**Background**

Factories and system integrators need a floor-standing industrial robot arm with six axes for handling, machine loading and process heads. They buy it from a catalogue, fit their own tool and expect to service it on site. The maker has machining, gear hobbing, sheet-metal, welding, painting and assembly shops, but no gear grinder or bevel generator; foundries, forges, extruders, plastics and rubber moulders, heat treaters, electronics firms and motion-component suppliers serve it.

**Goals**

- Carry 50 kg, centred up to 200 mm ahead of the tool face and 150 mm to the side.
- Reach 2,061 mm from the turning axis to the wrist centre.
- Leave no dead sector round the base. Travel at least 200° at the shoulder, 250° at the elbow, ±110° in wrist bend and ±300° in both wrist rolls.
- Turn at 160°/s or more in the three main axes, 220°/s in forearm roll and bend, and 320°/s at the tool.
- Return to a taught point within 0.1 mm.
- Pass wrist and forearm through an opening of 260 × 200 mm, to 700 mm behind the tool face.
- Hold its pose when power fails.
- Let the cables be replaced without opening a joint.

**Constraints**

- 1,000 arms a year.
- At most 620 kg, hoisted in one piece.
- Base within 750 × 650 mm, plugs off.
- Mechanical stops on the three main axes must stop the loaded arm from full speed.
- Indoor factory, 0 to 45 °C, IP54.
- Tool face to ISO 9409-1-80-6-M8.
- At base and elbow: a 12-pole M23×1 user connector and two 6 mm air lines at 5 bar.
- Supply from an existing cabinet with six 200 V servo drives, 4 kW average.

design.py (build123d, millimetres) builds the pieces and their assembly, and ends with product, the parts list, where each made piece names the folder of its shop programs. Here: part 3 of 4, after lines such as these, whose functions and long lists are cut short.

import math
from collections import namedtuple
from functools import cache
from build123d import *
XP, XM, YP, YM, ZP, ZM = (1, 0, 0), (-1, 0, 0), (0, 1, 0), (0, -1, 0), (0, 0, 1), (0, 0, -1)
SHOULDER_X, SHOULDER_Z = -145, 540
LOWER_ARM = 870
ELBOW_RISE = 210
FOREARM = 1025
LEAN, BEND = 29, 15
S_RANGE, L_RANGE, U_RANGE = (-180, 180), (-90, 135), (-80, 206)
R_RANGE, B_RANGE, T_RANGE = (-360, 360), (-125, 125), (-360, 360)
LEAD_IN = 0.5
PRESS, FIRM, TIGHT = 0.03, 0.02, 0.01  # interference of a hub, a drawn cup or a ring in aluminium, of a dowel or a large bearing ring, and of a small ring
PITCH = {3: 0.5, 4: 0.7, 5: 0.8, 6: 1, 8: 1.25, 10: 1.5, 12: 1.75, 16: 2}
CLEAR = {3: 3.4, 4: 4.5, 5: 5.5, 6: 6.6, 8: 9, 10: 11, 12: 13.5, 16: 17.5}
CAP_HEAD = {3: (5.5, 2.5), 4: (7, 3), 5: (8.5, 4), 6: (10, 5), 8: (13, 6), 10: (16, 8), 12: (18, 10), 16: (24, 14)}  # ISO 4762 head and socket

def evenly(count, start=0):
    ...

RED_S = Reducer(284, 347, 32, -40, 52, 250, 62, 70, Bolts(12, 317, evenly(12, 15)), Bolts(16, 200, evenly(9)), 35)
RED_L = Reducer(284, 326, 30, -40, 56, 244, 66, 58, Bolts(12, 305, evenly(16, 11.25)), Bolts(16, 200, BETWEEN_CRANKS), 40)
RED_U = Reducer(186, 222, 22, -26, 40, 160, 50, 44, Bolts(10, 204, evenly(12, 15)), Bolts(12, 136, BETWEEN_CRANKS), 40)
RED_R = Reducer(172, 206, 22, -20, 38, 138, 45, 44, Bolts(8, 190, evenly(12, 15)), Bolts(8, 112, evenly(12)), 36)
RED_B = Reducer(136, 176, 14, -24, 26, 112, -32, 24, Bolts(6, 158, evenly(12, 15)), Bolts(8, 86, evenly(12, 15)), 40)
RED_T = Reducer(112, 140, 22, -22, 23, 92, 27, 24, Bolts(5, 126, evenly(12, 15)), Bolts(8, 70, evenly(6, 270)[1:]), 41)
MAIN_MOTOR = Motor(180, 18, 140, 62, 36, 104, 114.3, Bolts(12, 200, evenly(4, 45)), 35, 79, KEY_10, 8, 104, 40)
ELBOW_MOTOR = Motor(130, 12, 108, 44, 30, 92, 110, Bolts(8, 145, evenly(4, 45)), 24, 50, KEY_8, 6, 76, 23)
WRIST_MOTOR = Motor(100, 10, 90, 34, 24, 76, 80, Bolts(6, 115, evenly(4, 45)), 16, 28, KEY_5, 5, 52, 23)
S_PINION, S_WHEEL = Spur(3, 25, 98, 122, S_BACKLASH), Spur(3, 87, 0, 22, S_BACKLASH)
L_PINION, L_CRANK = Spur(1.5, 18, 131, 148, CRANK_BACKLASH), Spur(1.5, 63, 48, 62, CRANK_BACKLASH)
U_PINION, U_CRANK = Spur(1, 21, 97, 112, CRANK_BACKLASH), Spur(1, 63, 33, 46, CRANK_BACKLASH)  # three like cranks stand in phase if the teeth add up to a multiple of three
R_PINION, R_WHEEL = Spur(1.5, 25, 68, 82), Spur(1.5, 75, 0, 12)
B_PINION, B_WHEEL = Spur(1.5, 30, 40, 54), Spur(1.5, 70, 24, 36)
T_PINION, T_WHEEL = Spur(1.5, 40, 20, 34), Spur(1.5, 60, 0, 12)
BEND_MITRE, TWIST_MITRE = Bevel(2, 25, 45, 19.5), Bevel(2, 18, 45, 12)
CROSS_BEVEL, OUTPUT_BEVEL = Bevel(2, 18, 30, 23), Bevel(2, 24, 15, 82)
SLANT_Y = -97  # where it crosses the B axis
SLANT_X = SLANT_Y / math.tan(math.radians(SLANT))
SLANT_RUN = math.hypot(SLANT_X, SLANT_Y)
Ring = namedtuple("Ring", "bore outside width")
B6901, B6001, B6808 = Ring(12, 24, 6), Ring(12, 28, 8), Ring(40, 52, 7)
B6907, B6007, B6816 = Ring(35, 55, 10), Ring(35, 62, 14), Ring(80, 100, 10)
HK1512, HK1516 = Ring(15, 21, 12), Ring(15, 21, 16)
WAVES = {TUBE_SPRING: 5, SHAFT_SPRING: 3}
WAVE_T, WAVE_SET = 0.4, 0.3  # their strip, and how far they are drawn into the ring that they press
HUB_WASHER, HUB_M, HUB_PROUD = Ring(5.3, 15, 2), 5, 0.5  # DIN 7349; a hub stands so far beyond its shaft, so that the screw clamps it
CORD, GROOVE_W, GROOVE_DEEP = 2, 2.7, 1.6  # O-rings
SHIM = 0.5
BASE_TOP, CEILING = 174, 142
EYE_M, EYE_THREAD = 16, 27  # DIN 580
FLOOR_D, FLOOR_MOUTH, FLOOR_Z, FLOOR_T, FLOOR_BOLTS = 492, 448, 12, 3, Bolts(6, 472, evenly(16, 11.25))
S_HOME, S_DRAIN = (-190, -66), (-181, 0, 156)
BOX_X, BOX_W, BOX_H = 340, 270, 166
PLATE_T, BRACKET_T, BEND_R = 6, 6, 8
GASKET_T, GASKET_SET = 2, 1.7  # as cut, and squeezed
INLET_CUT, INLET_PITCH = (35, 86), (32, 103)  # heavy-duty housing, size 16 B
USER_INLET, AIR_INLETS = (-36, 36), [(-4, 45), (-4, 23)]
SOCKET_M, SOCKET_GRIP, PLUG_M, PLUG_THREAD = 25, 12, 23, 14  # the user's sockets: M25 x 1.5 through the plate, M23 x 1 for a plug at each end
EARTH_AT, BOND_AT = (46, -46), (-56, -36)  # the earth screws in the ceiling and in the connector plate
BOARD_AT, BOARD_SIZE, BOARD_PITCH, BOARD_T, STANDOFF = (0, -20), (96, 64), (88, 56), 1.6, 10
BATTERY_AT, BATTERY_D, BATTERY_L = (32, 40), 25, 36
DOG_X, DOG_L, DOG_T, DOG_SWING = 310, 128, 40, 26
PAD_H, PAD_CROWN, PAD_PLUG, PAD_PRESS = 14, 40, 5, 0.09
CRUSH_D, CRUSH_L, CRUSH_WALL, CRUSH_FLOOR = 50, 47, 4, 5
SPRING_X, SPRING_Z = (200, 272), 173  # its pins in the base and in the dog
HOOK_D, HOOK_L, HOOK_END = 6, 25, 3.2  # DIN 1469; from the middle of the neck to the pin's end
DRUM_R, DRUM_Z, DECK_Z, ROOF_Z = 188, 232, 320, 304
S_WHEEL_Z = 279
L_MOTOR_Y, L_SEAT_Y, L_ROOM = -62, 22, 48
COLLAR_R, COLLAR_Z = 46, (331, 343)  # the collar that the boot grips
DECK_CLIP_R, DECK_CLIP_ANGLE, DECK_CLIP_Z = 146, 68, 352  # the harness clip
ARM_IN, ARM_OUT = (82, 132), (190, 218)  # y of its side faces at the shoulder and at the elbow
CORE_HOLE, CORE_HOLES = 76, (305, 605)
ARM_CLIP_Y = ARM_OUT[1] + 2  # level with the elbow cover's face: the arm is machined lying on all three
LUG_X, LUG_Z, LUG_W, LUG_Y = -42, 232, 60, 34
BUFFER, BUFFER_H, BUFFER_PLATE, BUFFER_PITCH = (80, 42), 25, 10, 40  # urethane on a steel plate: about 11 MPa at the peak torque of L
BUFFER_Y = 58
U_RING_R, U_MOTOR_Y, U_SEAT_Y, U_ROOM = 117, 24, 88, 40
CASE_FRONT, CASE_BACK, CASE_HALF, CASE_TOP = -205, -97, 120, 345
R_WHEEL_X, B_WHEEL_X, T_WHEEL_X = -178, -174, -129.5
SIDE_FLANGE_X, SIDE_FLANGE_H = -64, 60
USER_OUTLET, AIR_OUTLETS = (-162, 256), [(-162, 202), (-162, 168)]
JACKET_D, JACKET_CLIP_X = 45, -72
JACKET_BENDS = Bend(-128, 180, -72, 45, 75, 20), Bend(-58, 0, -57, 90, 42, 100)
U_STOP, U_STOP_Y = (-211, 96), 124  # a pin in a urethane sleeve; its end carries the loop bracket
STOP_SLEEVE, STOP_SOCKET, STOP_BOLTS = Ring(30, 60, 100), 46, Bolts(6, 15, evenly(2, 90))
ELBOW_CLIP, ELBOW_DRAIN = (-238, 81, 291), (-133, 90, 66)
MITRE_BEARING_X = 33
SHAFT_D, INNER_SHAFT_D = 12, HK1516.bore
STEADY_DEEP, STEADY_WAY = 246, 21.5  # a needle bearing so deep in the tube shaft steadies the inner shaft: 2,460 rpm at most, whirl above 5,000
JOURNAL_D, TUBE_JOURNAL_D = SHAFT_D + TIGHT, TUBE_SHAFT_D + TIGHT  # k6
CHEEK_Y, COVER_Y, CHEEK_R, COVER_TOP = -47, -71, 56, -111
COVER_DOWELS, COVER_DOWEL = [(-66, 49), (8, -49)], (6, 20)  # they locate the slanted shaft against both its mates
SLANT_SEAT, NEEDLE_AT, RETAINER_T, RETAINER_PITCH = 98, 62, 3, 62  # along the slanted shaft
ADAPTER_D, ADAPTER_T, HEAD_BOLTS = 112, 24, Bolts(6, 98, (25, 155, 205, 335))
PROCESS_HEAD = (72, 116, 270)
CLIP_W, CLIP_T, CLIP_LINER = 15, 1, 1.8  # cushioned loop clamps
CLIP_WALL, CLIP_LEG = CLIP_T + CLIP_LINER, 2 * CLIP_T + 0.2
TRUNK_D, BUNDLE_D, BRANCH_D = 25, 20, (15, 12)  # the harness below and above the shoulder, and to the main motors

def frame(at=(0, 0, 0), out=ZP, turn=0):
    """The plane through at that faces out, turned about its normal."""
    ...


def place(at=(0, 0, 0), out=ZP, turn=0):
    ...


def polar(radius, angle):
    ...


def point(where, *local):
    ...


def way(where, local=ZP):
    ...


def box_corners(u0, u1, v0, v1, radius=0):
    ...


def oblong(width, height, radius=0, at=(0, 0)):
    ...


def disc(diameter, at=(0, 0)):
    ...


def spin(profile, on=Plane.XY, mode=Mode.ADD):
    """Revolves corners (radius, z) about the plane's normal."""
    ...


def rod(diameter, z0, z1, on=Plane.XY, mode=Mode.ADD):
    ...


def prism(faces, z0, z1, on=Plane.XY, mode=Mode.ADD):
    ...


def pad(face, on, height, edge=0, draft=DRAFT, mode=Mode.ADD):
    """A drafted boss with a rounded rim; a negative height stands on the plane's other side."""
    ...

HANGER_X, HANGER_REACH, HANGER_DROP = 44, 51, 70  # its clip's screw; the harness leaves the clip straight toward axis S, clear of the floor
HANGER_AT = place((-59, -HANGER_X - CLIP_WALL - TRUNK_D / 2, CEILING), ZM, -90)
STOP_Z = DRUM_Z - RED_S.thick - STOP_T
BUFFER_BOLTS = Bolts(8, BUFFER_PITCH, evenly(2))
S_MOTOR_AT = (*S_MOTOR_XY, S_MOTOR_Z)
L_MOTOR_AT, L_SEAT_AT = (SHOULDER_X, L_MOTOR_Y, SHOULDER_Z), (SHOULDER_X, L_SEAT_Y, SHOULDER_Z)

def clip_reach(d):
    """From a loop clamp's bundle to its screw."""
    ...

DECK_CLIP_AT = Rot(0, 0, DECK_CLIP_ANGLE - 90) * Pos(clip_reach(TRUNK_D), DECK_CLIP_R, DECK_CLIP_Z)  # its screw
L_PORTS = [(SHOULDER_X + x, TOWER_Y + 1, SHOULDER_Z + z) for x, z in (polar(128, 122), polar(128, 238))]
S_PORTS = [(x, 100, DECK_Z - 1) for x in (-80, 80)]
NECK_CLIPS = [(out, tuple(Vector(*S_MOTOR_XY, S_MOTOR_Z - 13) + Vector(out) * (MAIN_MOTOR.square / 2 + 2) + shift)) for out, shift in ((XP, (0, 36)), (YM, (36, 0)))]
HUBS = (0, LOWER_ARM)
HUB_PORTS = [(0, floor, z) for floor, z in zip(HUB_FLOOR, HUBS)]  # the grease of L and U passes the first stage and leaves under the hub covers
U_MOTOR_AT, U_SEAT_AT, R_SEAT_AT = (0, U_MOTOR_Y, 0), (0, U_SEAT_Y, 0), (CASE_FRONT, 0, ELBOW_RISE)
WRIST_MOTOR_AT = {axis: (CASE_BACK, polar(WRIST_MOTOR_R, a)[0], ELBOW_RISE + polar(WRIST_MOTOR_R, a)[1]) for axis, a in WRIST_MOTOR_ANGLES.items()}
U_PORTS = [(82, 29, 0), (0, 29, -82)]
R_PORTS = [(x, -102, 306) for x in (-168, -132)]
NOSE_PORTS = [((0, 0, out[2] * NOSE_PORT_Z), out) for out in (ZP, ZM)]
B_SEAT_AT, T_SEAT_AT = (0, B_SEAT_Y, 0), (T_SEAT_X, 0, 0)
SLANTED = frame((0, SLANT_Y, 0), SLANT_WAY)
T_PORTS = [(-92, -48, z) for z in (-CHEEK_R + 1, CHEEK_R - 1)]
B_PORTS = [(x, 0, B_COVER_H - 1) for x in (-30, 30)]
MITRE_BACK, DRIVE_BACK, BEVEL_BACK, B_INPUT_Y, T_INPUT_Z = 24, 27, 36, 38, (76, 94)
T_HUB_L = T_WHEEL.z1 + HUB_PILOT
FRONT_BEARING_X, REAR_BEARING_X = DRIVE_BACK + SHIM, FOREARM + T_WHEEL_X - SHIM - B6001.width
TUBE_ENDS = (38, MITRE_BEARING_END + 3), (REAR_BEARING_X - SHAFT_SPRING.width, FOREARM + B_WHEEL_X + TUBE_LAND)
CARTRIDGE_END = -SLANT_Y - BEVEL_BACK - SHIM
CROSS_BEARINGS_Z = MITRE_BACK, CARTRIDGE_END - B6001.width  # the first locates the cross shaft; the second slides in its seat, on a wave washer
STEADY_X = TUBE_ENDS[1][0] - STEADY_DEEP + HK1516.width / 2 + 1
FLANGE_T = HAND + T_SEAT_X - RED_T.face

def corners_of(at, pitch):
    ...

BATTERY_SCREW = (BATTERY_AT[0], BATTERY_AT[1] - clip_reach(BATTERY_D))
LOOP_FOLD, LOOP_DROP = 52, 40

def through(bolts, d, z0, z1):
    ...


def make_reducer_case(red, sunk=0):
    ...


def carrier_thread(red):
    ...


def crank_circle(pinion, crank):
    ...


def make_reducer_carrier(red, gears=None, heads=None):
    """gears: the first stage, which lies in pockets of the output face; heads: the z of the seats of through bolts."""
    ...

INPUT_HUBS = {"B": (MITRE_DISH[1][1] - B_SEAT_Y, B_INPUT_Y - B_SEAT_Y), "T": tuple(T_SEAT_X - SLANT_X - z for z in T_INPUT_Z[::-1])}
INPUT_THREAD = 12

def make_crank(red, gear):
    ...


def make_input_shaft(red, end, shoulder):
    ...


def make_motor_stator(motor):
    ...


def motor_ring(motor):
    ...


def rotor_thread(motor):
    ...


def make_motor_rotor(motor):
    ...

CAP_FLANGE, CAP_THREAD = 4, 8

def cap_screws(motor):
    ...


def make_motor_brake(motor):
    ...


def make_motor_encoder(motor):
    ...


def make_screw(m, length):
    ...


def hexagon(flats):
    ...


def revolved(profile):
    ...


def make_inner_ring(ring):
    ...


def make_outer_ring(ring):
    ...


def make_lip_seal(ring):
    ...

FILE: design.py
def make_sealing_cap(ring):
    r = ring.outside / 2
    return revolved([(0, 0), (r, 0, -0.5), (r, -ring.width, -0.5), (r - 2, -ring.width), (r - 2, -2), (0, -2)])


def make_o_ring(radius):
    with BuildPart() as ring:
        Torus(radius, CORD / 2)
    return ring.part


def make_circlip(size):
    outer = size.groove / 2
    reach, across = outer - size.lug + size.hole, size.gap / 2 + size.hole
    turn = math.asin(across / reach)
    with BuildPart() as clip:
        with BuildSketch() as flat:
            Circle(outer + size.width)
            with Locations((0, -0.2 * size.width)):
                Circle(outer - 0.8 * size.width, mode=Mode.SUBTRACT)
            with Locations(Rot(0, 0, math.degrees(turn)) * Pos(-size.gap / 4, -outer)):
                Rectangle(2 * size.hole + size.gap / 2, 2 * size.lug)
            mirror(about=Plane.YZ)
            Circle(outer, mode=Mode.INTERSECT)
            Rectangle(size.gap, 2 * outer, align=(Align.CENTER, Align.MAX), mode=Mode.SUBTRACT)
            fillet(flat.vertices(), 0.2 * size.width)
            with Locations(*[(hand * across, -reach * math.cos(turn)) for hand in (-1, 1)]):
                Circle(size.hole / 2, mode=Mode.SUBTRACT)
        extrude(amount=size.thick)
    return clip.part


NEEDLES, NEEDLE_D, CUP_WALL = 20, 2, 1


def make_needle_cup(ring):
    lip, r, h = ring.bore / 2 + 0.2 * NEEDLE_D, ring.outside / 2, ring.width / 2
    return revolved([(lip, -h), (r, -h, 0.8 * CUP_WALL), (r, h, 0.8 * CUP_WALL), (lip, h), (lip, h - CUP_WALL), (r - CUP_WALL, h - CUP_WALL), (r - CUP_WALL, CUP_WALL - h), (lip, CUP_WALL - h)])


def make_needles(ring):
    middle, h = (ring.bore + NEEDLE_D) / 2, ring.width / 2 - CUP_WALL - 0.1
    with BuildPart() as needles:
        spin(box_corners(middle - 0.2 * NEEDLE_D, middle + 0.25 * NEEDLE_D, -h, h))
        prism([disc(NEEDLE_D - 0.02, polar(middle, a)) for a in evenly(NEEDLES)], 0.5 - h, h - 0.5)
    return needles.part


def make_washer(bore, outside, thick):
    return revolved(box_corners(bore / 2, outside / 2, 0, thick))


def make_dowel():
    return revolved([(0, 0), (4, 0, -0.6), (4, 20, -0.6), (0, 20)])


def make_pull_dowel():
    d, length = COVER_DOWEL
    return revolved([(0, -length), (d / 2, -length, -0.7), (d / 2, 0, -0.3), (1.65, 0), (1.65, -10), (0, -10)])


def make_grease_plug():
    with BuildPart() as plug:
        spin([(0, -8), (5, -8, -0.7), (5, 0), (7, 0), (7, 3, -0.5), (0, 3)])
        prism([hexagon(5)], -2, 3, mode=Mode.SUBTRACT)
    return plug.part


def make_buffer():
    with BuildPart() as buffer:
        pad(oblong(*BUFFER, 5), Plane.XY, BUFFER_H, 3, 0)
        through(BUFFER_BOLTS, CLEAR[8], 0, BUFFER_PLATE)
        through(BUFFER_BOLTS, CAP_HEAD[8][0] + 1, BUFFER_PLATE / 2, BUFFER_H)
    return buffer.part


def make_dog_buffer():
    plug = (CRUSH_D + PAD_PRESS) / 2 - CRUSH_WALL
    with BuildPart() as buffer:
        spin([(0, -PAD_PLUG), (plug, -PAD_PLUG, -LEAD_IN), (plug, 0), (CRUSH_D / 2, 0), (CRUSH_D / 2, PAD_H + 1), (0, PAD_H + 1)])
        with Locations((0, 0, PAD_H - PAD_CROWN)):
            Sphere(PAD_CROWN, mode=Mode.INTERSECT)
    return buffer.part


def make_spring_pin():
    r = HOOK_D / 2
    return revolved([(0, HOOK_END - HOOK_L), (r, HOOK_END - HOOK_L, -LEAD_IN), (r, -0.8), (r - 1, -0.8, 0.7), (r - 1, 0.8, 0.7), (r, 0.8), (r, HOOK_END, -LEAD_IN), (0, HOOK_END)])


def make_eyebolt():
    with BuildPart() as bolt:
        spin([(0, -EYE_THREAD), (EYE_M / 2, -EYE_THREAD, -1.2), (EYE_M / 2, 0), (17.5, 0), (17.5, 5.4), (4, 12), (0, 12)])
        with Locations(Location((0, 0, 30.5), (90, 0, 0))):
            Torus(24.5, 7)
    return bolt.part


BOOT_WALL, BOOT_SPOUT, BOOT_SQUEEZE = 2.5, 20, 0.6
BOOT_BAND = Ring(*[2 * (COLLAR_R - BOOT_SQUEEZE + BOOT_WALL + t) for t in (0, 0.6)], 9)


def make_boot():
    low, high = COLLAR_Z
    spout = frame((0, 0, DECK_CLIP_Z + CLIP_WALL + TRUNK_D / 2), XP)
    with BuildPart() as boot:
        for wall, mode in ((BOOT_WALL, Mode.ADD), (0, Mode.SUBTRACT)):
            r, mouth = COLLAR_R - BOOT_SQUEEZE + wall, TRUNK_D / 2 + 0.5 + wall
            spin([(0, low), (r, low), (r, high + r + 4, r - 8), (0, high + r + 4)], mode=mode)
            spin([(0, 0), (BOOT_SPOUT + wall, 0), (BOOT_SPOUT + wall, 70), (mouth, DECK_CLIP_R - 26), (mouth, DECK_CLIP_R - 10), (0, DECK_CLIP_R - 10)], spout, mode)
    return boot.part


def make_wave_spring(ring):
    rise = (ring.width + WAVE_SET - WAVE_T) / 2
    rims = [Edge.make_spline([(*polar(d / 2, a), rise + polar(rise, WAVES[ring] * a)[0]) for a in evenly(12 * WAVES[ring])], periodic=True) for d in ring[:2]]
    with BuildPart() as spring:
        extrude(Face.make_surface_from_curves(*rims), WAVE_T, dir=ZP)
    return spring.part


def make_clip_band(d):
    """The bundle runs along y above x = 0, and the screw stands at +x."""
    r, bend, end = d / 2 + CLIP_LINER + CLIP_T / 2, 2 * CLIP_T, clip_reach(d) + CLIP_W / 2
    loop, leg = r + CLIP_T / 2, CLIP_LEG - CLIP_T / 2
    fall = math.degrees(math.asin((loop - leg - bend) / (r + bend)))
    knee = polar(r + bend, fall)[0]
    with BuildPart() as band:
        with BuildLine(Plane.XZ) as path:
            Line((end, CLIP_T / 2), (0, CLIP_T / 2))
            CenterArc((0, loop), r, -90, -270 - fall)
            CenterArc((knee, leg + bend), bend, 180 - fall, 90 + fall)
            Line((knee, leg), (end, leg))
        with BuildSketch(Plane((end, 0, CLIP_T / 2), YP, XM)):
            Rectangle(CLIP_W, CLIP_T)
        sweep(path=path.line)
        with Locations((clip_reach(d), 0)):
            Cylinder(3.2, 10, mode=Mode.SUBTRACT)
        fillet(band.edges().filter_by(Axis.Z).group_by(Axis.X)[-1], 0.4 * CLIP_W)
    return band.part


def make_clip_liner(d):
    with BuildPart() as liner:
        with BuildSketch(Plane.YZ) as channel:
            with Locations((0, (CLIP_WALL - 0.8) / 2)):
                Rectangle(CLIP_W + 2.4, CLIP_WALL + 0.8)
            with Locations((0, CLIP_T / 2)):
                Rectangle(CLIP_W + 0.1, CLIP_T + 0.1, mode=Mode.SUBTRACT)
            with Locations((0, -0.5)):
                Rectangle(CLIP_W - 4, 1.2, mode=Mode.SUBTRACT)
        extrude(amount=3.5 + d / 5)
        revolve(channel.sketch, Axis((0, 0, d / 2 + CLIP_WALL), YP), 278 + 0.7 * d)
        split(bisect_by=Plane.XY)
    return liner.part


def make_lock_nut(m, flats, height):
    with BuildPart() as nut:
        prism([hexagon(flats)], 0, height)
        rod(m, 0, height, mode=Mode.SUBTRACT)
    return nut.part


SOCKET_END, SOCKET_MOUTH, SOCKET_FLATS, SOCKET_NUT, SOCKET_CAP = 18, -SOCKET_GRIP - PLUG_THREAD, 30, 3.5, 8


def make_feed_through():
    r, mouth = PLUG_M / 2, SOCKET_MOUTH
    with BuildPart() as socket:
        spin([(0, -SOCKET_GRIP + 2), (r - 1.5, -SOCKET_GRIP + 2), (r - 1.5, mouth), (r, mouth, -0.6), (r, -SOCKET_GRIP), (SOCKET_M / 2, -SOCKET_GRIP, -0.6), (SOCKET_M / 2, 0),
              (r, 0), (r, SOCKET_END, -0.6), (r - 1.5, SOCKET_END), (r - 1.5, SOCKET_END - 1), (0, SOCKET_END - 1)])
        prism([hexagon(SOCKET_FLATS)], 0, SOCKET_END - PLUG_THREAD)
    return socket.part

def make_socket_cap():  # it closes a user's socket while no plug is on it
    r = PLUG_M / 2
    return revolved([(0, -2.5), (r + 2, -2.5, -1), (r + 2, SOCKET_CAP), (r, SOCKET_CAP, -LEAD_IN), (r, 0), (0, 0)])


def make_air_union():
    with BuildPart() as union:
        spin([(0, -22), (6, -22), (6, -18), (7, -18, -0.6), (7, 8), (6, 8), (6, 12), (0, 12)])
        prism([hexagon(17)], 0, 6)
        rod(4, -22, 12, mode=Mode.SUBTRACT)
    return union.part


def make_inlet():
    width, length = INLET_CUT
    with BuildPart() as inlet:
        prism([oblong(43, INLET_PITCH[1] + 10, 4)], 0, 4)
        prism([oblong(43, INLET_PITCH[1] - 10, 5)], 4, 29)
        prism([oblong(width - 1, length - 1, 2)], -12, 0)
        prism([oblong(width + 1, length, 3)], 16, 29, mode=Mode.SUBTRACT)
        prism([disc(6, (y, 20)) for y in (-28, 28)], -25, 25, Plane.YZ)  # pegs for the hood's levers
        prism([disc(4.5, p) for p in corners_of((0, 0), INLET_PITCH)], 0, 4, mode=Mode.SUBTRACT)
    return inlet.part


def make_standoff():
    neck = 1.5 - 0.65 * PITCH[3]
    with BuildPart() as standoff:
        spin([(0, 0), (3.25, 0, -0.44), (3.25, STANDOFF, -0.44), (1.5, STANDOFF), (1.5, STANDOFF - 6), (0, STANDOFF - 6)])
        prism([Rot(0, 0, 30) * hexagon(5.5)], 0, STANDOFF, mode=Mode.INTERSECT)
        spin([(0, -6), (1.5, -6, -0.3), (1.5, -0.75), (neck, -0.75), (neck, 0), (0, 0)])
    return standoff.part


def make_battery():
    return revolved([(0, -BATTERY_L / 2), (BATTERY_D / 2, -BATTERY_L / 2, 1.5), (BATTERY_D / 2, BATTERY_L / 2, 1.5), (0, BATTERY_L / 2)])


JACKET_Z = CASE_TOP + BRACKET_T + CLIP_WALL + JACKET_D / 2


def bent(bend, share=1):
    """The place so far round one of the jacket's bends, with x along it."""
    return Pos(bend.x, 0) * Rot(0, 0, bend.heading) * Rot(bend.roll, 0, 0) * Pos(0, 0, -bend.radius) * Rot(0, share * bend.turn, 0) * Pos(0, 0, bend.radius)


def make_cable_jacket():
    wrap, (front, back) = Plane.YZ * (disc(JACKET_D) - disc(BUNDLE_D + 1)), JACKET_BENDS
    with BuildPart() as jacket:
        extrude(bent(back, 0) * wrap, back.x - front.x, dir=XM)
        for bend in JACKET_BENDS:
            revolve(bent(bend, 0) * wrap, Axis((0, 0, -bend.radius), YP).located(bent(bend, 0)), bend.turn)
            with BuildPart() as tail:
                extrude(bent(bend) * wrap, bend.tail)
                fillet(tail.faces().sort_by(Axis.X.located(bent(bend)))[-1].outer_wire().edges(), 7)
    return jacket.part


def make_process_head():
    width, height, length = PROCESS_HEAD
    with BuildPart() as head:
        prism([oblong(ADAPTER_D - 4, 60, 8)], 0, 8)
        pad(oblong(width, height, 6), Plane.XY, length, 4, 0)
        spin([(0, length), (24, length), (24, length + 16), (12, length + 36), (0, length + 36)])  # nozzle
        through(HEAD_BOLTS, CLEAR[6], 0, 8)
        for out in (XP, XM):  # side covers with their screws
            face = frame((out[0] * width / 2, 0, length / 2), out)
            prism([oblong(height - 16, length - 36, 4) - oblong(height - 18, length - 38, 3)], -1, 0, face, Mode.SUBTRACT)
            prism([disc(7, (u, v)) - Pos(u, v) * hexagon(3) for u in (-40, 40) for v in (-106, 0, 106)], 0, 2.5, face)
    return head.part


# ======================================================================== Where things stand
WORLD = Location()
ARM = Pos(SHOULDER_X, 0, SHOULDER_Z) * Rot(0, LEAN, 0)
ELBOW = ARM * Pos(0, 0, LOWER_ARM) * Rot(0, -LEAN, 0)
FORE = ELBOW * Pos(-FOREARM, 0, ELBOW_RISE)
WRIST = FORE * Rot(0, -BEND, 0)
FLIP = Rot(180, 0, 0)


def up(z, turn=0):
    return Pos(0, 0, z) * Rot(0, 0, turn)


def ring_of(bolts, where, z):
    return [where * Pos(*polar(bolts.circle / 2, a), z) for a in bolts.angles]


def meshed(where, gear, mate_at, mate):
    """The place where, turned so that its gear's teeth fall between those of its mate."""
    bearing = lambda a, b: math.degrees(math.atan2(*list((a.inverse() * b).position)[1::-1]))
    sense = round(Vector(way(where)).dot(Vector(way(mate_at))))
    return where * up(0, bearing(where, mate_at) + (sense * bearing(mate_at, where) * mate.teeth + 180) % 360 / gear.teeth)


REDUCER_AT = {"S": place((0, 0, DRUM_Z), ZM), "L": place(L_SEAT_AT, YP), "U": ELBOW * place(U_SEAT_AT, YP),
              "R": ELBOW * place(R_SEAT_AT, XM), "B": WRIST * place(B_SEAT_AT, YP), "T": WRIST * place(T_SEAT_AT, XM)}
CARRIER_AT = {**REDUCER_AT, "L": ARM * place((0, L_SEAT_Y, 0), YP), "U": ARM * place((0, U_SEAT_Y, LOWER_ARM), YP), "B": FORE * place(B_SEAT_AT, YP)}
REDUCERS = dict(zip("SLURBT", (RED_S, RED_L, RED_U, RED_R, RED_B, RED_T)))
MOTORS = dict(zip("SLURBT", (MAIN_MOTOR, MAIN_MOTOR, ELBOW_MOTOR, WRIST_MOTOR, WRIST_MOTOR, WRIST_MOTOR)))
MOTOR_AT = {"S": place(S_MOTOR_AT, ZM), "L": place(L_MOTOR_AT, YP, 135), "U": ELBOW * place(U_MOTOR_AT, YP),
            **{axis: ELBOW * place(at, XM, 0 if axis == "R" else -90) for axis, at in WRIST_MOTOR_AT.items()}}
SHAFTS = FORE * place(out=XP)
CROSS = FORE * place(out=YM)
CROSS_SHAFT, INNER_SHAFT = CROSS * up(0, BEND), SHAFTS * up(0, -BEND)
SLANT_AT = WRIST * SLANTED.location
SLANT_SHAFT_AT = SLANT_AT * up(SLANT_RUN) * FLIP
T_BEVEL_AT = WRIST * place((SLANT_X, 0, 0), XP)
WHEEL_AT = {"S": up(S_WHEEL_Z), "R": SHAFTS * up(FOREARM + R_WHEEL_X), "B": SHAFTS * up(FOREARM + B_WHEEL_X), "T": INNER_SHAFT * up(FOREARM + T_WHEEL_X)}
GEARS = {"S": (S_PINION, S_WHEEL), "L": (L_PINION, L_CRANK), "U": (U_PINION, U_CRANK), "R": (R_PINION, R_WHEEL), "B": (B_PINION, B_WHEEL), "T": (T_PINION, T_WHEEL)}
ROTOR_AT = {axis: meshed(at, GEARS[axis][0], WHEEL_AT[axis], GEARS[axis][1]) if axis in WHEEL_AT else at for axis, at in MOTOR_AT.items()}
CRANKS_AT = {axis: [meshed(at, GEARS[axis][1], ROTOR_AT[axis], GEARS[axis][0]) for at in ring_of(crank_circle(*GEARS[axis]), CARRIER_AT[axis], 0)] for axis in "LU"}
FLANGE_AT = REDUCER_AT["T"] * up(RED_T.face)
TOOL_AT = FLANGE_AT * up(FLANGE_T)
B_COVER_AT = REDUCER_AT["B"] * up(RED_B.thick)
COVER_AT = [ARM * place((0, y + 2, z), YP) for y, z in zip(ARM_OUT, HUBS)]
PLATE_AT = place((BOX_X + GASKET_SET, 0, BOX_H / 2), XP)
BOARD_PLACE = PLATE_AT * Pos(*BOARD_AT, -STANDOFF) * Rot(0, 180, 0)
USER_AT = [PLATE_AT * Pos(*USER_INLET, 0) * FLIP, ELBOW * place((SIDE_FLANGE_X + PLATE_T, *USER_OUTLET), XP)]
AIR_AT = [PLATE_AT * Pos(*p, 0) * FLIP for p in AIR_INLETS] + [ELBOW * place((SIDE_FLANGE_X + PLATE_T, *p), XP) for p in AIR_OUTLETS]
JACKET_AT = ELBOW * up(JACKET_Z)
DOG_AT = Pos(DOG_X, 0, STOP_Z)
SPRING_AT = place((SPRING_X[0] + HOOK_D / 2, 0, SPRING_Z), XP)
EARTHS_AT = [place((*EARTH_AT, CEILING), ZM), PLATE_AT * place((*BOND_AT, 0), ZM, -90)]  # x: the way the wire leaves
FLOOR_AT = place((0, 0, FLOOR_Z - GASKET_SET), ZM)
BUFFERS_AT = [ARM * place((LUG_X + hand * LUG_W / 2, BUFFER_Y, LUG_Z), (hand, 0, 0), 90) for hand in (-1, 1)]
STOP_AT = ELBOW * Plane((U_STOP[0], U_STOP_Y, U_STOP[1]), (U_STOP[0], 0, U_STOP[1]), YP).location
LOOP_AT = STOP_AT * up(STOP_SLEEVE.width + BRACKET_T) * FLIP
CLIPS = {  # size: body and place of each
    TRUNK_D: [("base", HANGER_AT * Plane((HANGER_X, -HANGER_REACH, HANGER_DROP), ZM, XP).location), ("head", DECK_CLIP_AT), ("base", PLATE_AT * Plane((*BATTERY_SCREW, 0), YM, ZM).location)],
    BUNDLE_D: [*[("lower arm", ARM * place((clip_reach(BUNDLE_D), ARM_CLIP_Y, z), YP)) for z in CORE_HOLES],
               ("elbow", LOOP_AT * place((LOOP_FOLD + BEND_R + BRACKET_T, clip_reach(BUNDLE_D), LOOP_DROP), XP)), ("elbow", ELBOW * Plane(ELBOW_CLIP, (0, -1, -1), XM).location)],
    **{d: [("head", Plane(at, ZM, out).location)] for d, (out, at) in zip(BRANCH_D, NECK_CLIPS)},
    JACKET_D: [("elbow", ELBOW * Plane((JACKET_CLIP_X, clip_reach(JACKET_D), CASE_TOP + BRACKET_T), YP, ZP).location)],
}

# ======================================================================== Parts list
BLUE, BLACK = "#1446b4 paint", "#17181a paint"
PIECES, BODIES, COPIES = {}, {"base": []}, {}
MOTOR_BODY = dict(zip("SLURBT", ("head", "head", "elbow", "elbow", "elbow", "elbow")))
CASE_BODY = dict(zip("SLURBT", ("head", "head", "elbow", "elbow", "wrist", "wrist")))
CARRIER_BODY = dict(zip("SLURBT", ("base", "lower arm", "lower arm", "forearm", "forearm", "flange")))
MOTOR_UNITS = {  # name, and grams of stator, rotor, brake and encoder
    MAIN_MOTOR: ("AC servo motor 200 V 4 kW 30 A, 26 N m, 4500 rpm, with 24 V brake 44 N m and absolute encoder", (12500, 5200, 3900, 400)),
    ELBOW_MOTOR: ("AC servo motor 200 V 2 kW 15 A, 12.5 N m, 4500 rpm, with 24 V brake 20 N m and absolute encoder", (6000, 2700, 1900, 300)),
    WRIST_MOTOR: ("AC servo motor 200 V 1.3 kW 6 A, 4.1 N m, 5000 rpm, with 24 V brake 8 N m and absolute encoder", (3400, 950, 1100, 200))}
REDUCER_UNITS = {  # name, and grams of case, carrier and each input
    "S": ("hollow cycloidal reducer 35 to 1, 1960 N m, with main bearings 8820 N m", (20500, 32000, 1900)),
    "L": ("two-stage cycloidal reducer 141 to 1, 3136 N m, with main bearings 7056 N m", (15500, 23500, 1300)),
    "U": ("two-stage cycloidal reducer 121 to 1, 1225 N m, with main bearings 3430 N m", (5200, 7300, 470)),
    "R": ("hollow cycloidal reducer 36 to 1, 490 N m, with main bearings 2450 N m", (5500, 5600, 800)),
    "B": ("cycloidal reducer 40 to 1, 340 N m, with main bearings 1200 N m", (2800, 3400, 250)),
    "T": ("cycloidal reducer 41 to 1, 190 N m, with main bearings 780 N m", (2100, 2100, 220))}


def made(material, finish):
    return {"material": material, "finish": finish}


def bought(name, material, finish, grams, threads=()):
    return {"bought": name, "material": material, "finish": finish, "grams": grams, **({"threads": list(threads)} if threads else {})}


def thread(male, m, z0, z1, at=(0, 0), pitch=0):
    return {"male": male, "d": m, "pitch": pitch or PITCH[m], "from": [*at, z0], "to": [*at, z1]}


def threads_of(bolts, z0, z1):
    return [thread(False, bolts.m, z0, z1, polar(bolts.circle / 2, a)) for a in bolts.angles]


def copies(name, entry, shape, body, *places):
    """Enters a piece in the parts list and gives its copies. body: one for all, or one for each."""
    PIECES[name] = entry if "bought" in entry else {"folder": name.lower().replace(" ", "_"), **entry}
    for k, where in enumerate(places):
        COPIES[f"{name}-{k + 1}"] = where
        BODIES.setdefault(body if isinstance(body, str) else body[k], []).append(f"{name}-{k + 1}")
    return [where * shape for where in places]


def screws(name, m, length, body, places, **more):
    return copies(name, {"bought": f"ISO4762 M{m}x{length}", **more}, make_screw(m, length), body, *places)


def steel_grams(shape):
    return round(shape.volume * 0.0078, 1)


def motor_part(axes, part):
    motor = MOTORS[axes[0]]
    k = ("stator", "rotor", "brake", "encoder").index(part)
    shape = (make_motor_stator, make_motor_rotor, make_motor_brake, make_motor_encoder)[k](motor)
    name, grams = MOTOR_UNITS[motor]
    if part == "rotor":
        entry = bought(name, "steel", "bright steel", grams[k], [thread(False, motor.tap, motor.reach, motor.reach - rotor_thread(motor))])
        return copies(f"{MOTOR_KIND[motor]} {part}", entry, shape, [f"{a} rotor" for a in axes], *[ROTOR_AT[a] for a in axes])
    end = -motor.stator - motor.brake
    tapped_holes = threads_of(cap_screws(motor), end, end + CAP_THREAD) if part == "brake" else ()
    return copies(f"{MOTOR_KIND[motor]} {part}", bought(name, "aluminium", BLACK, grams[k], tapped_holes), shape, MOTOR_BODY[axes[0]], *[MOTOR_AT[a] for a in axes])


MOTOR_KIND = {MAIN_MOTOR: "Main motor", ELBOW_MOTOR: "Elbow motor", WRIST_MOTOR: "Wrist motor"}


def of_motor(axis, part):
    return f"{MOTOR_KIND[MOTORS[axis]]} {part}-{[a for a in MOTORS if MOTORS[a] is MOTORS[axis]].index(axis) + 1}"


def motor_screws(axes, length):
    motor = MOTORS[axes[0]]
    return screws(f"{MOTOR_KIND[motor]} screw", motor.bolts.m, length, MOTOR_BODY[axes[0]], [p * FLIP for a in axes for p in ring_of(motor.bolts, MOTOR_AT[a], -motor.flange)], finish="zinc steel")


def o_rings(name, radius, body, *places):
    return copies(name, {"bought": f"ORING {2 * radius - CORD:g}x{CORD}", "material": "rubber NBR"}, make_o_ring(radius), body, *places)


def motor_o_rings(axes):
    motor = MOTORS[axes[0]]
    return o_rings(f"{MOTOR_KIND[motor]} O-ring", motor_ring(motor), MOTOR_BODY[axes[0]], *[MOTOR_AT[a] * up(CORD / 2 - GROOVE_DEEP) for a in axes])


def reducer_o_ring(axis):
    return o_rings(f"{axis} reducer O-ring", REDUCERS[axis].body / 2 - GROOVE_DEEP + CORD / 2, CASE_BODY[axis], REDUCER_AT[axis] * up(-8))


def reducer_case(axis, sunk=0):
    name, grams = REDUCER_UNITS[axis]
    return copies(f"{axis} reducer case", bought(name, "steel", BLUE, grams[0]), make_reducer_case(REDUCERS[axis], sunk), CASE_BODY[axis], REDUCER_AT[axis])


def reducer_carrier(axis, heads=None):
    (name, grams), red = REDUCER_UNITS[axis], REDUCERS[axis]
    tapped_holes = threads_of(red.carrier_bolts, red.face, red.face - carrier_thread(red)) if heads is None else ()
    return copies(f"{axis} reducer carrier", bought(name, "steel", "bright steel", grams[1], tapped_holes),
                  make_reducer_carrier(red, GEARS[axis] if axis in CRANKS_AT else None, heads), CARRIER_BODY[axis], CARRIER_AT[axis])


def reducer_input(axis, shape, threads):
    name, grams = REDUCER_UNITS[axis]
    return copies(f"{axis} reducer input", bought(name, "steel", "bright steel", grams[2], threads), shape, f"{axis} input", CARRIER_AT[axis])


def reducer_cranks(axis):
    name, grams = REDUCER_UNITS[axis]
    return copies(f"{axis} reducer crank", bought(name, "case-hardened steel", "bright steel", grams[2]), make_crank(REDUCERS[axis], GEARS[axis][1]),
                  [f"{axis} crank {k}" for k in (1, 2, 3)], *CRANKS_AT[axis])


def case_bolts(axis, length, above=0, but=()):
    red = REDUCERS[axis]
    bolts = red.case_bolts._replace(angles=[a for a in red.case_bolts.angles if a not in but])
    return screws(f"{axis} case bolt", bolts.m, length, CASE_BODY[axis], ring_of(bolts, REDUCER_AT[axis], red.thick + above))


def carrier_bolts(axis, length, seat, flip=Location()):
    red = REDUCERS[axis]
    return screws(f"{axis} carrier bolt", red.carrier_bolts.m, length, CARRIER_BODY[axis], [p * flip for p in ring_of(red.carrier_bolts, CARRIER_AT[axis], seat)])


def pinion_screw(axis, length, sunk=0):
    return screws(f"{axis} pinion screw, thread lock", MOTORS[axis].tap, length, f"{axis} rotor", [ROTOR_AT[axis] * up(GEARS[axis][0].z1 - sunk)])


BEARINGS = {  # as sold, size, and for each: the bodies of its inner and outer ring, and its place
    "Centre gear bearing": ("thin section bearing 80 x 100 x 10, radial, 15 kN", B6816, [("S input", "head", up(ROOF_Z + 1))]),
    "Tube shaft bearing": ("ball bearing 6808 C3, 40 x 52 x 7", B6808, [("tube shaft", "R input", WHEEL_AT["B"])]),
    "Mitre bearing": ("ball bearing 6907 C3, 35 x 55 x 10", B6907, [("tube shaft", "forearm", SHAFTS * up(MITRE_BEARING_X + k * B6907.width)) for k in (0, 1)]),
    "Front shaft bearing": ("sealed ball bearing 6001-2RS C3, 12 x 28 x 8", B6001, [("inner shaft", "tube shaft", SHAFTS * up(FRONT_BEARING_X))]),
    "Rear shaft bearing": ("sealed ball bearing 6001-2RS C3, 12 x 28 x 8", B6001, [("inner shaft", "tube shaft", SHAFTS * up(REAR_BEARING_X))]),
    "Cross shaft bearing": ("sealed ball bearing 6001-2RS C3, 12 x 28 x 8", B6001, [("cross shaft", "forearm", CROSS * up(z)) for z in CROSS_BEARINGS_Z]),
    "Support bearing": ("sealed ball bearing 6007-2RS C3, 35 x 62 x 14", B6007, [("forearm", "wrist", CROSS * up(-CHEEK_Y))]),
    "Slanted shaft bearing": ("BEARING 6901", B6901, [("slanted shaft", "wrist", SLANT_AT * up(SLANT_SEAT - k * B6901.width)) for k in (1, 2)]),
}


def bearing_rings(name, which):
    sold, ring, places = BEARINGS[name]
    shape = make_inner_ring(ring) if which == "inner" else make_outer_ring(ring)
    entry = {"bought": sold} if sold.isupper() else bought(sold, "bearing steel", "ground steel", steel_grams(shape))
    return copies(f"{name} {which} ring", entry, shape, [p[which == "outer"] for p in places], *[p[2] for p in places])


def lip_seal(name, ring, body, where, track=0):
    sold = "rotary shaft seal {} x {} x {}, type A, nbr".format(*ring)
    return copies(name, bought(sold, "rubber", "black rubber", round(ring.bore * ring.width / 13)), make_lip_seal(ring._replace(bore=track or ring.bore)), body, where)


def wave_washer(name, ring, newtons, body, *places):
    shape = make_wave_spring(ring)
    sold = f"wave spring washer for bearings, {ring.outside} x {ring.bore} x {WAVE_T}, {WAVES[ring]} waves, {newtons} N"
    return copies(name, {**bought(sold, "spring steel", "bright steel", steel_grams(shape)), "flexible": True}, shape, body, *places)


def splined_input(axis):
    end, shoulder = INPUT_HUBS[axis][0] + HUB_PROUD, INPUT_HUBS[axis][1] + SHIM
    return reducer_input(axis, make_input_shaft(REDUCERS[axis], end, shoulder), [thread(False, HUB_M, end, end + INPUT_THREAD)])


def sealing_cap(name, ring, body, where, look=BLUE):
    return copies(name, bought(f"sealing end cap {ring.outside} x {ring.width}, nbr on steel", "rubber", look, round(ring.outside / 3)), make_sealing_cap(ring), body, where)


def on_shafts(name, sold, shape, places, material="steel C45", **more):
    return copies(name, {**bought(sold, material, "bright steel", steel_grams(shape)), **more}, shape, [p[0] for p in places], *[p[1] for p in places])


def p_clips(name, d, liner=False):
    sold = f"cushioned loop clamp for {d} mm, long legs, M6"
    entry = {**bought(sold, "rubber", "black rubber", round(d / 7, 1)), "flexible": True} if liner else bought(sold, "zinc steel", "zinc steel", round(6 + 0.4 * d))
    return copies(name, entry, make_clip_liner(d) if liner else make_clip_band(d), [b for b, _ in CLIPS[d]], *[p * Pos(-clip_reach(d), 0) for _, p in CLIPS[d]])


NEEDLE_BEARINGS = {  # as sold, size, the bodies of its cup and its needles, and its place
    "Needle bearing": ("drawn cup needle bearing HK1512, 15 x 21 x 12", HK1512, ("wrist", "slanted shaft"), SLANT_AT * up(NEEDLE_AT)),
    "Steady bearing": ("sealed drawn cup needle bearing HK1516-2RS, 15 x 21 x 16", HK1516, ("tube shaft", "inner shaft"), SHAFTS * up(STEADY_X))}


def needle_part(name, part):
    sold, ring, bodies, where = NEEDLE_BEARINGS[name]
    shape, material = (make_needle_cup(ring), "case-hardened sheet steel") if part == "cup" else (make_needles(ring), "bearing steel 100Cr6 needles in a steel cage")
    return copies(f"{name} {part}", bought(sold, material, "bright steel", round(ring.width * (0.54 if part == "cup" else 0.375), 1)), shape, bodies[part != "cup"], where)


def input_gear(axis, shape):
    gear = GEARS[axis][0]
    sold = f"the reducer maker's input gear, carburised and ground, {gear.teeth} teeth of module {gear.module}, bore {MOTORS[axis].shaft} with keyway"
    return copies(f"{axis} pinion", bought(sold, "case-hardened steel", "ground steel", steel_grams(shape)), shape, f"{axis} rotor", ROTOR_AT[axis])


GEAR_STEEL, TEMPERED = made("case-hardening steel 16MnCr5", "ground steel"), made("alloy steel 42CrMo4", "ground steel")
ALLOY = made("aluminium A356", BLUE)  # A356-T6: the foundry solution-treats and ages the castings before they are milled
SHIMS = [("inner shaft", SHAFTS * up(DRIVE_BACK)), ("inner shaft", WHEEL_AT["T"] * up(-SHIM)), *[("cross shaft", CROSS * up(z)) for z in (MITRE_BACK - SHIM, CARTRIDGE_END)],
         *[("slanted shaft", SLANT_AT * up(z)) for z in (SLANT_SEAT, BEVEL_BACK)], *[(f"{axis} input", CARRIER_AT[axis] * up(z)) for axis, (_, z) in INPUT_HUBS.items()]]
HUB_FACES = [("inner shaft", SHAFTS * up(TWIST_MITRE.front) * FLIP), ("inner shaft", WHEEL_AT["T"] * up(T_HUB_L)), ("cross shaft", CROSS * up(-SLANT_Y - CROSS_BEVEL.front)),
             ("slanted shaft", SLANT_AT * up(CROSS_BEVEL.front) * FLIP), *[(f"{axis} input", CARRIER_AT[axis] * up(z) * FLIP) for axis, (z, _) in INPUT_HUBS.items()]]
PORTS = [*[("head", place(p, ZP)) for p in S_PORTS], *[("head", place(p, YM)) for p in L_PORTS], *[("elbow", ELBOW * place(p, YM)) for p in U_PORTS + R_PORTS],
         *[("wrist", B_COVER_AT * Pos(*p)) for p in B_PORTS], *[("wrist", WRIST * place(p, out)) for p, out in zip(T_PORTS, (ZM, ZP))],
         *[("forearm", FORE * place(*port)) for port in NOSE_PORTS], ("elbow", ELBOW * place(ELBOW_DRAIN, YP)), ("base", place(S_DRAIN, XM)),
         *[("lower arm", ARM * place(p, YP)) for p in HUB_PORTS]]
ALL_CLIPS = [clip for size in CLIPS.values() for clip in size]


# ======================================================================== Motion
def hinge(name, on, moves, where, axis=ZP, travel=None, pose=0):
    return {"name": name, "type": "hinge", "on": on, "moves": moves, "at": point(where), "axis": way(where, axis), **({"range": [v - pose for v in travel]} if travel else {})}


def spindle(body, on, where, axis=ZP):
    return hinge(body, on, body, where, axis)


JOINTS = [
    hinge("S", "base", "head", REDUCER_AT["S"], ZM, S_RANGE),
    hinge("L", "head", "lower arm", REDUCER_AT["L"], ZM, L_RANGE, -LEAN),
    hinge("U", "lower arm", "elbow", REDUCER_AT["U"], ZP, U_RANGE, -LEAN),
    hinge("R", "elbow", "forearm", REDUCER_AT["R"], ZP, R_RANGE),
    hinge("B", "forearm", "wrist", FORE, YP, B_RANGE, -BEND),
    hinge("T", "wrist", "flange", REDUCER_AT["T"], ZM, T_RANGE),
    *[spindle(f"{axis} rotor", MOTOR_BODY[axis], at, ZP if axis in "UR" else ZM) for axis, at in MOTOR_AT.items()],
    *[spindle(f"{axis} crank {k}", "lower arm", at, ZP if axis == "U" else ZM) for axis, places in CRANKS_AT.items() for k, at in enumerate(places, 1)],
    hinge("stop dog", "base", "stop dog", DOG_AT, ZP, (-DOG_SWING, DOG_SWING)),
    spindle("S input", "head", WHEEL_AT["S"]),
    spindle("R input", "elbow", WHEEL_AT["R"], ZM),
    spindle("B input", "forearm", CARRIER_AT["B"]),
    spindle("T input", "wrist", REDUCER_AT["T"], ZM),
    spindle("tube shaft", "forearm", SHAFTS),
    spindle("inner shaft", "forearm", SHAFTS),  # its bearings turn with the tube shaft
    spindle("cross shaft", "forearm", CROSS, ZM),
    spindle("slanted shaft", "wrist", SLANT_AT, ZM),
]


def couple(follows, drive, ratio, follower, driver, **more):
    return {"follows": follows, "drive": drive, "ratio": ratio, "between": [follower, driver], **more}


def step_up(axis):
    return GEARS[axis][1].teeth / GEARS[axis][0].teeth


def output_of(axis):
    return f"{axis} reducer {'case' if axis in 'UB' else 'carrier'}-1"


# The B and T trains pass through axis R, and the T train through axis B: the controller turns their motors along with these axes.
COUPLES = [
    *[couple(f"{axis} input", axis, sign * REDUCERS[axis].ratio, f"{axis} reducer input-1", output_of(axis), unit=True) for axis, sign in zip("SRBT", (1, -1, -1, 1))],
    *[couple(f"{axis} crank {k}", axis, sign * REDUCERS[axis].ratio, f"{axis} reducer crank-{k}", output_of(axis), unit=True) for axis, sign in zip("LU", (-1, 1)) for k in (1, 2, 3)],
    *[couple(f"{axis} rotor", f"{axis} crank 1", -step_up(axis) - 1 / REDUCERS[axis].ratio, f"{axis} pinion-1", f"{axis} reducer crank-1") for axis in "LU"],
    couple("S rotor", "S input", -step_up("S"), "S pinion-1", "S centre gear-1"),
    couple("R rotor", "R input", -step_up("R"), "R pinion-1", "R gear-1"),
    couple("tube shaft", "B input", -1, "B drive bevel-1", "B input bevel-1"),
    couple("B rotor", "tube shaft", -step_up("B"), "B pinion-1", "B gear-1"),
    couple("slanted shaft", "T input", -1, "Slanted shaft-1", "T input bevel-1"),
    couple("cross shaft", "slanted shaft", 1, "Cross bevel-1", "Cross bevel-2"),
    couple("inner shaft", "cross shaft", 1, "T drive bevel-1", "Cross shaft-1"),
    couple("T rotor", "inner shaft", -step_up("T"), "T pinion-1", "T gear-1"),
]

# Rated and peak torque are the lower of the reducer's rating and of motor torque x ratio x efficiency (0.6 to 0.85).
# Motor T turns with R as well as with B
DRIVES = [{"joint": axis, "by": [of_motor(axis, "stator"), of_motor(axis, "rotor")], "rated": rated, "peak": peak, "speed": speed, "brake": True, **more}
          for axis, rated, peak, speed, more in (("S", 1960, 4900, 180, {}), ("L", 3100, 7800, 178, {}), ("U", 1225, 3000, 178, {}),
                                                 ("R", 265, 660, 250, {}), ("B", 290, 800, 250, {"with": "R"}), ("T", 185, 470, 360, {"with": "B"}))]

# The shaft and the housing that each bearing is pressed onto and into; an outer ring with no housing here slides in its seat, except the cross shaft's first.
SEATS = {
    "Centre gear bearing": ("S centre gear", None), "Tube shaft bearing": ("B gear", None), "Mitre bearing": ("B drive bevel", "Forearm"),
    "Front shaft bearing": ("Inner shaft", "B drive bevel"), "Rear shaft bearing": ("Inner shaft", None), "Cross shaft bearing": ("Cross shaft", None),
    "Support bearing": ("Cartridge", "Bending housing"), "Slanted shaft bearing": ("Slanted shaft", None)}
# The reducers' faces, both wrist covers, the cable tube and the grease plugs are fitted with liquid gasket, which is no piece here
JOINS = [
    *[[f"{name} {ring} ring-{k + 1}", f"{seat}-1", "press"] for name, seats in SEATS.items() for ring, seat in zip(("inner", "outer"), seats) if seat for k in range(len(BEARINGS[name][2]))],
    # Seals, caps and grooved pins are drawn at the size of their seats, and the tool's dowel is a tap fit, m6 in H7
    *[[f"{a}-1", f"{b}-1", "press"] for a, b in (("Cable tube", "S reducer carrier"), ("Tube seal", "Turning head"), ("Shaft seal", "Forearm"), ("Mitre seal", "Forearm"), ("Nose cap", "Forearm"),
                                                 ("Window lid", "Gear cover"), ("Tube shaft", "B drive bevel"), ("Tube shaft", "B gear"), ("Tool dowel", "Tool flange"), ("Needle bearing cup", "Gear cover"),
                                                 ("Stop pin", "Elbow casing"), ("Elbow buffer", "Stop pin"), ("Harness boot", "Turning head"), ("Steady bearing cup", "Tube shaft"),
                                                 ("Flange cap", "T reducer carrier"), ("Cross shaft bearing outer ring", "Cartridge"))],
    *[[f"Cover dowel-{k}", "Bending housing-1", "press"] for k in (1, 2)],
    *[[f"Dog buffer-{k}", f"Crush cup-{k}", "press"] for k in (1, 2)],
    ["Grooved pin-1", "Base-1", "press"], ["Grooved pin-2", "Stop dog-1", "press"],
    ["Trunk clip liner-3", "Encoder battery-1", "clamp"], ["Jacket clip liner-1", "Cable jacket-1", "clamp"], ["Boot clamp-1", "Harness boot-1", "clamp"],
]


# ======================================================================== Tolerances
def case_seat(link, axis):
    return point(link.inverse() * REDUCER_AT[axis], REDUCERS[axis].body / 2, 0, -15)


def motor_seat(link, axis):
    return point(link.inverse() * MOTOR_AT[axis], MOTORS[axis].pilot / 2, 0, 3)


def h7(*places, **more):
    return [{"at": at, "size": "H7", **more} for at in places]


def seats_in_line(link, axis, *others):
    """A reducer's face and seat are the datums for the pilot of the motor on its axis."""
    face, seat = point(link.inverse() * REDUCER_AT[axis], REDUCERS[axis].case_bolts.circle / 2), case_seat(link, axis)
    return {"datums": [face, seat], "features": h7(seat, *others) + h7(motor_seat(link, axis), position=0.02)}


def run_out(journal, ends, at, limit):
    """A long shaft is straightened until that place runs true to its two journals."""
    return {"datums": [[journal / 2, 0, z] for z in ends], "features": [{"at": at, "position": limit}]}


TOLERANCES = {
    **{name: {"features": h7(*[[x, COVER_Y + inward, z] for x, z in COVER_DOWELS], position=0.025) + h7(*[case_seat(WRIST, axis) for axis in axes])}
       for name, inward, axes in (("Bending housing", 4, "BT"), ("Gear cover", -4, ""))},
    "Turning head": seats_in_line(WORLD, "L", case_seat(WORLD, "S"), motor_seat(WORLD, "S")),
    "Elbow casing": seats_in_line(ELBOW, "U", case_seat(ELBOW, "R")),
    "Inner shaft": run_out(JOURNAL_D, (FRONT_BEARING_X + 4, REAR_BEARING_X + 4), [INNER_SHAFT_D / 2, 0, STEADY_X / 2], 0.2),
    "Tube shaft": run_out(TUBE_JOURNAL_D, (TUBE_ENDS[0][1] + 8, TUBE_ENDS[1][1] - 8), [(HK1516.outside - PRESS) / 2, 0, STEADY_X], 0.3),
}


# ======================================================================== Order of assembly
def every(name):
    return [name] if name in COPIES or name[0] == "@" else [c for c in COPIES if c.rpartition("-")[0] == name]


def put(names, where=None, local=ZP, travel=0):
    """One step: the copies come from that direction of the place where."""
    step = {"put": [c for name in ([names] if isinstance(names, str) else names) for c in every(name)]}
    return {**step, "from": way(where, local), "travel": travel} if where else step


def along_own(name, travel, only=None, local=ZP):
    """Steps that bring copies, such as screws, in along their own axes."""
    ways = {}
    for copy in every(name) if only is None else [f"{name}-{k}" for k in only]:
        ways.setdefault(tuple(way(COPIES[copy], local)), []).append(copy)
    return [{"put": group, "from": list(direction), "travel": travel} for direction, group in ways.items()]


def screw_in(name, only=None):
    return along_own(name, int(PIECES[name]["bought"].rpartition("x")[2]) + 2, only)


def bench(name, steps, where, local, travel):
    """A group that is built aside and then fitted."""
    return [{"group": name, "steps": steps}, put("@" + name, where, local, travel)]


def bearing(name, k=1):
    return [f"{name} bearing {ring} ring-{k}" for ring in ("inner", "outer")]


def clip(name, k=1, travel=30, local=ZP):
    return put([f"{name} clip-{k}", f"{name} clip liner-{k}"], COPIES[f"{name} clip-{k}"], local, travel)


def clip_screws(*only, travel=12):
    return [*along_own("Clip washer", travel, only), *along_own("Clip screw, thread lock", travel, only)]


def reducer(axis):
    parts = [f"{axis} reducer {part}" for part in ("case", "carrier", "crank" if axis in CRANKS_AT else "input")]
    return [put(parts), put(f"{axis} reducer O-ring", REDUCER_AT[axis], ZM, 60)]


def motor(axis):
    at, first, cap = MOTOR_AT[axis], 4 * int(of_motor(axis, "stator")[-1]) - 3, 4 * list(MOTORS).index(axis) + 1
    return [*bench(f"motor {axis}", [put([of_motor(axis, part) for part in ("stator", "rotor", "brake", "encoder")]), *screw_in("Encoder cap screw", range(cap, cap + 4)),
                                     put(of_motor(axis, "O-ring"), at, ZP, 90), put(f"{axis} pinion", at, ZP, 80), *screw_in(f"{axis} pinion screw, thread lock")], at, ZM, GEARS[axis][0].z1 + 20),
            *screw_in(f"{MOTOR_KIND[MOTORS[axis]]} screw", range(first, first + 4))]


def hub_screw(k):
    return [step for name in ("Hub washer", "Hub screw, thread lock") for step in along_own(name, 90, [k])]

def earth_screw(k):
    return [*along_own("Earth washer", 12, [k]), *screw_in("Earth screw", [k])]


def feed_throughs(k):
    return [step for name in ("User socket", "Socket nut") for step in along_own(name, 30, [k])] + along_own("Socket cap", 12, [k], ZM) + [
        step for name in ("Air union", "Union nut") for step in along_own(name, 30, [2 * k - 1, 2 * k])]


def order():
    # The cable tube is pressed into the bare reducer, while a ring round the input hub can still back the carrier
    swing = [*reducer("S"), put("Cable tube", WORLD, ZM, 180), put("S centre gear", WORLD, ZP, 60), *screw_in("Centre gear screw, thread lock"), put(bearing("Centre gear"), WORLD, ZP, 30)]
    head = [put("Turning head"), put("Tube seal", WORLD, ZM, 110), *bench("reducer S", swing, WORLD, ZM, 110),
            *screw_in("S case bolt"), put("Stop lug", WORLD, ZM, 40), *screw_in("Stop lug bolt"), put("Tube liner", WORLD, ZM, 180)]
    stop = [*along_own("Crush cup", 10), *screw_in("Cup screw, thread lock"), *along_own("Dog buffer", 10), *along_own("Grooved pin", 20, [1]),
            *bench("dog", [put("Stop dog"), *along_own("Grooved pin", 20, [2])], WORLD, ZP, 50), *along_own("Dog pin", 65), put("Dog spring", WORLD, YP, 26),
            *along_own("Dog bridge", 20), *screw_in("Bridge screw, thread lock")]
    tube = [put("B drive bevel"), put("Tube shaft", SHAFTS, ZP, 50), put(bearing("Front shaft"), SHAFTS, ZM, 30), put(["Steady bearing cup", "Steady bearing needles"], SHAFTS, ZP, STEADY_DEEP + 5)]
    # The mitre bearings drop into the nose at 90 C. A tube of 40 x 2 through the open root backs their inner rings while the drive bevel is pressed in;
    # only then do both seals go in over the tube shaft, the mitre seal on a sleeve, up to the shim. Through the open nose, a post backs the bevel
    # while the B gear is pressed on, and then the front bearing's inner ring while the inner shaft goes in
    forearm = [put("Forearm"), *[put(name, SHAFTS, ZM, 130) for name in ("Mitre shim-2", bearing("Mitre", 2), bearing("Mitre", 1), "Mitre shim-1", "Mitre circlip")],
               *bench("tube shaft", tube, SHAFTS, ZM, 960), put("Mitre seal", SHAFTS, ZP, 850), put("Shaft seal", SHAFTS, ZP, 130),
               *bench("reducer R", reducer("R"), SHAFTS, ZP, 160), *screw_in("R carrier bolt"), put("R gear", SHAFTS, ZP, 80), *screw_in("R gear screw, thread lock"),
               put("Tube wave washer", SHAFTS, ZP, 50), *bench("gear B", [put("B gear"), put(bearing("Tube shaft"), SHAFTS, ZM, 20)], SHAFTS, ZP, 60),
               put("Inner shaft", SHAFTS, ZP, 900), put("Shim ring-1", SHAFTS, ZM, 90), put("T drive bevel", SHAFTS, ZM, 90),
               put("Shaft wave washer-1", SHAFTS, ZP, 40), put(bearing("Rear shaft"), SHAFTS, ZP, 40), put("Shim ring-2", SHAFTS, ZP, 30), put("T gear", SHAFTS, ZP, 30),
               *hub_screw(1), *hub_screw(2), put("Nose cap", SHAFTS, ZM, 30)]
    # A tube through the cartridge backs the first bearing's inner ring while the cross shaft is pressed in
    cartridge = [put("Cartridge"), put(bearing("Cross shaft", 1), CROSS, ZM, 20), *bench("cross shaft", [put("Cross shaft"), put("Shim ring-3", CROSS, ZP, 60)], CROSS, ZM, 70),
                 put("Cross sleeve", CROSS, ZP, 50), put("Shaft wave washer-2", CROSS, ZP, 30), put(bearing("Cross shaft", 2), CROSS, ZP, 30)]
    slanted = [put("Slanted shaft"), put("Shim ring-5", SLANT_AT, ZM, 90), put("Bearing retainer", SLANT_AT, ZM, 90), put(bearing("Slanted shaft", 1), SLANT_AT, ZM, 90),
               put(bearing("Slanted shaft", 2), SLANT_AT, ZM, 90), put("Needle sleeve", SLANT_AT, ZM, 80)]
    from_the_side = lambda name, lift: {"put": [name], "path": [[lift * v for v in way(SLANT_AT, ZM)], [80 * v for v in way(SLANT_AT, YP)]]}
    gear_cover = [put("Gear cover"), put(["Needle bearing cup", "Needle bearing needles"], SLANT_AT, ZP, 60), *bench("slanted shaft", slanted, SLANT_AT, ZP, 100), *screw_in("Retainer screw, thread lock"),
                  from_the_side("Shim ring-6", 14), from_the_side("Cross bevel-2", 13.5), from_the_side("Hub washer-4", 1), from_the_side("Hub screw, thread lock-4", 13)]
    bevel_on = lambda axis, k: [*reducer(axis), put(f"Shim ring-{k + 2}", CARRIER_AT[axis], ZM, 30), put(f"{axis} input bevel", CARRIER_AT[axis], ZM, 40), *hub_screw(k)]
    plate = [put("Connector plate"), put("Inlet", PLATE_AT, ZP, 30), *screw_in("Inlet screw"), *earth_screw(2), *feed_throughs(1),
             *bench("battery", [put("Encoder battery"), clip("Trunk", 3, 40, YP)], PLATE_AT, ZM, 40), *clip_screws(3),
             *along_own("Standoff", 10), put("Encoder board", BOARD_PLACE, ZP, 30), *screw_in("Board screw")]
    return [  # the base stands on a trestle that is open from below
        put("Base"), *stop, *along_own("Eyebolt", 30),
        *bench("turning head", head, WORLD, ZP, 60), *screw_in("S carrier bolt"),
        put("Harness hanger", WORLD, ZM, 150), *screw_in("Hanger screw, thread lock"), *earth_screw(1), *along_own("Grease plug", 12, (1, 2, 3, 4, 16)),
        *bench("reducer L", reducer("L"), WORLD, YP, 240), *screw_in("L case bolt"), *motor("S"), *motor("L"),
        *bench("lower arm", [put("Lower arm"), *along_own("Shoulder buffer", 20), *screw_in("Shoulder buffer screw, thread lock")], WORLD, YP, 200), *screw_in("L carrier bolt"),
        *bench("elbow", [put("Elbow casing"), put("Stop pin", ELBOW, YP, 50), put("Elbow buffer", ELBOW, YP, 110), *bench("reducer U", reducer("U"), ELBOW, YP, 80), *screw_in("U case bolt"),
                         *along_own("Grease plug", 12, (5, 6, 7, 8, 15)), *screw_in("Blanking screw")], ELBOW, YM, 120), *screw_in("U carrier bolt"),
        *bench("forearm", forearm, FORE, XM, 130), *screw_in("R case bolt"),
        put("Bending housing", WRIST, XM, 170), *bench("cartridge", cartridge, CROSS, ZP, 80), *screw_in("Cartridge screw, thread lock"),
        put("Support O-ring", CROSS, ZP, 40), put(bearing("Support"), CROSS, ZP, 40), put("Shim ring-4", CROSS, ZP, 30), put("Cross bevel-1", CROSS, ZP, 30), *hub_screw(3),
        *bench("reducer B", bevel_on("B", 5), FORE, YP, 90), *screw_in("B carrier bolt"), put("Reducer cover", FORE, YP, 30), *screw_in("B case bolt"),
        *bench("reducer T", bevel_on("T", 6), WRIST, XM, 80), *screw_in("T case bolt"), *along_own("Flange cap", 20), put("Tool flange", WRIST, XM, 20), *screw_in("T carrier bolt"),
        {"group": "gear cover", "steps": gear_cover}, {"put": ["@gear cover"], "path": [way(WRIST, (-3.5, -12, 0)), way(WRIST, (0, -70, 0))]},
        *along_own("Cover dowel", 25), *screw_in("Gear cover screw, thread lock"), *along_own("Window lid", 20), *along_own("Grease plug", 12, range(9, 15)),
        *motor("U"), *motor("R"), *motor("B"), *motor("T"),
        put("Loop bracket", ELBOW, YP, 60), put("Harness post", ELBOW, ZP, 40), *screw_in("Bracket screw, thread lock"),
        put("Side plate", ELBOW, YM, 80), *screw_in("Side plate screw, thread lock"), *screw_in("Skirt screw, thread lock"), *feed_throughs(2),
        *along_own("Grease plug", 12, (17, 18)), put("Shoulder cover", ARM, YP, 40), put("Elbow cover", ARM, YP, 40), *screw_in("Hub cover screw, thread lock"),
        # The harness is laid here; boot, jacket and clips open, and are closed round it
        *bench("boot", [put("Harness boot"), put("Boot clamp", WORLD, ZM, 14)], WORLD, ZP, 14), clip("Trunk", 1), clip("Trunk", 2), clip("Branch"), clip("Lead"), *[clip("Arm", k) for k in (1, 2, 3, 4)],
        *bench("jacket", [put("Cable jacket"), clip("Jacket", 1, 140, YP)], ELBOW, ZP, 80), *clip_screws(1, 2, *range(4, 11)),
        put("Plate gasket", WORLD, XP, 20), *bench("connector plate", plate, WORLD, XP, 60), *screw_in("Plate screw"),
        put("Floor gasket", WORLD, ZM, 20), put("Floor plate", WORLD, ZM, 20), *screw_in("Floor screw, thread lock"),
        *along_own("Tool dowel", 20), put("Tool adapter", WRIST, XM, 30), *screw_in("Adapter screw"), put("Process head", WRIST, XM, 30), *screw_in("Process head screw"),
    ]
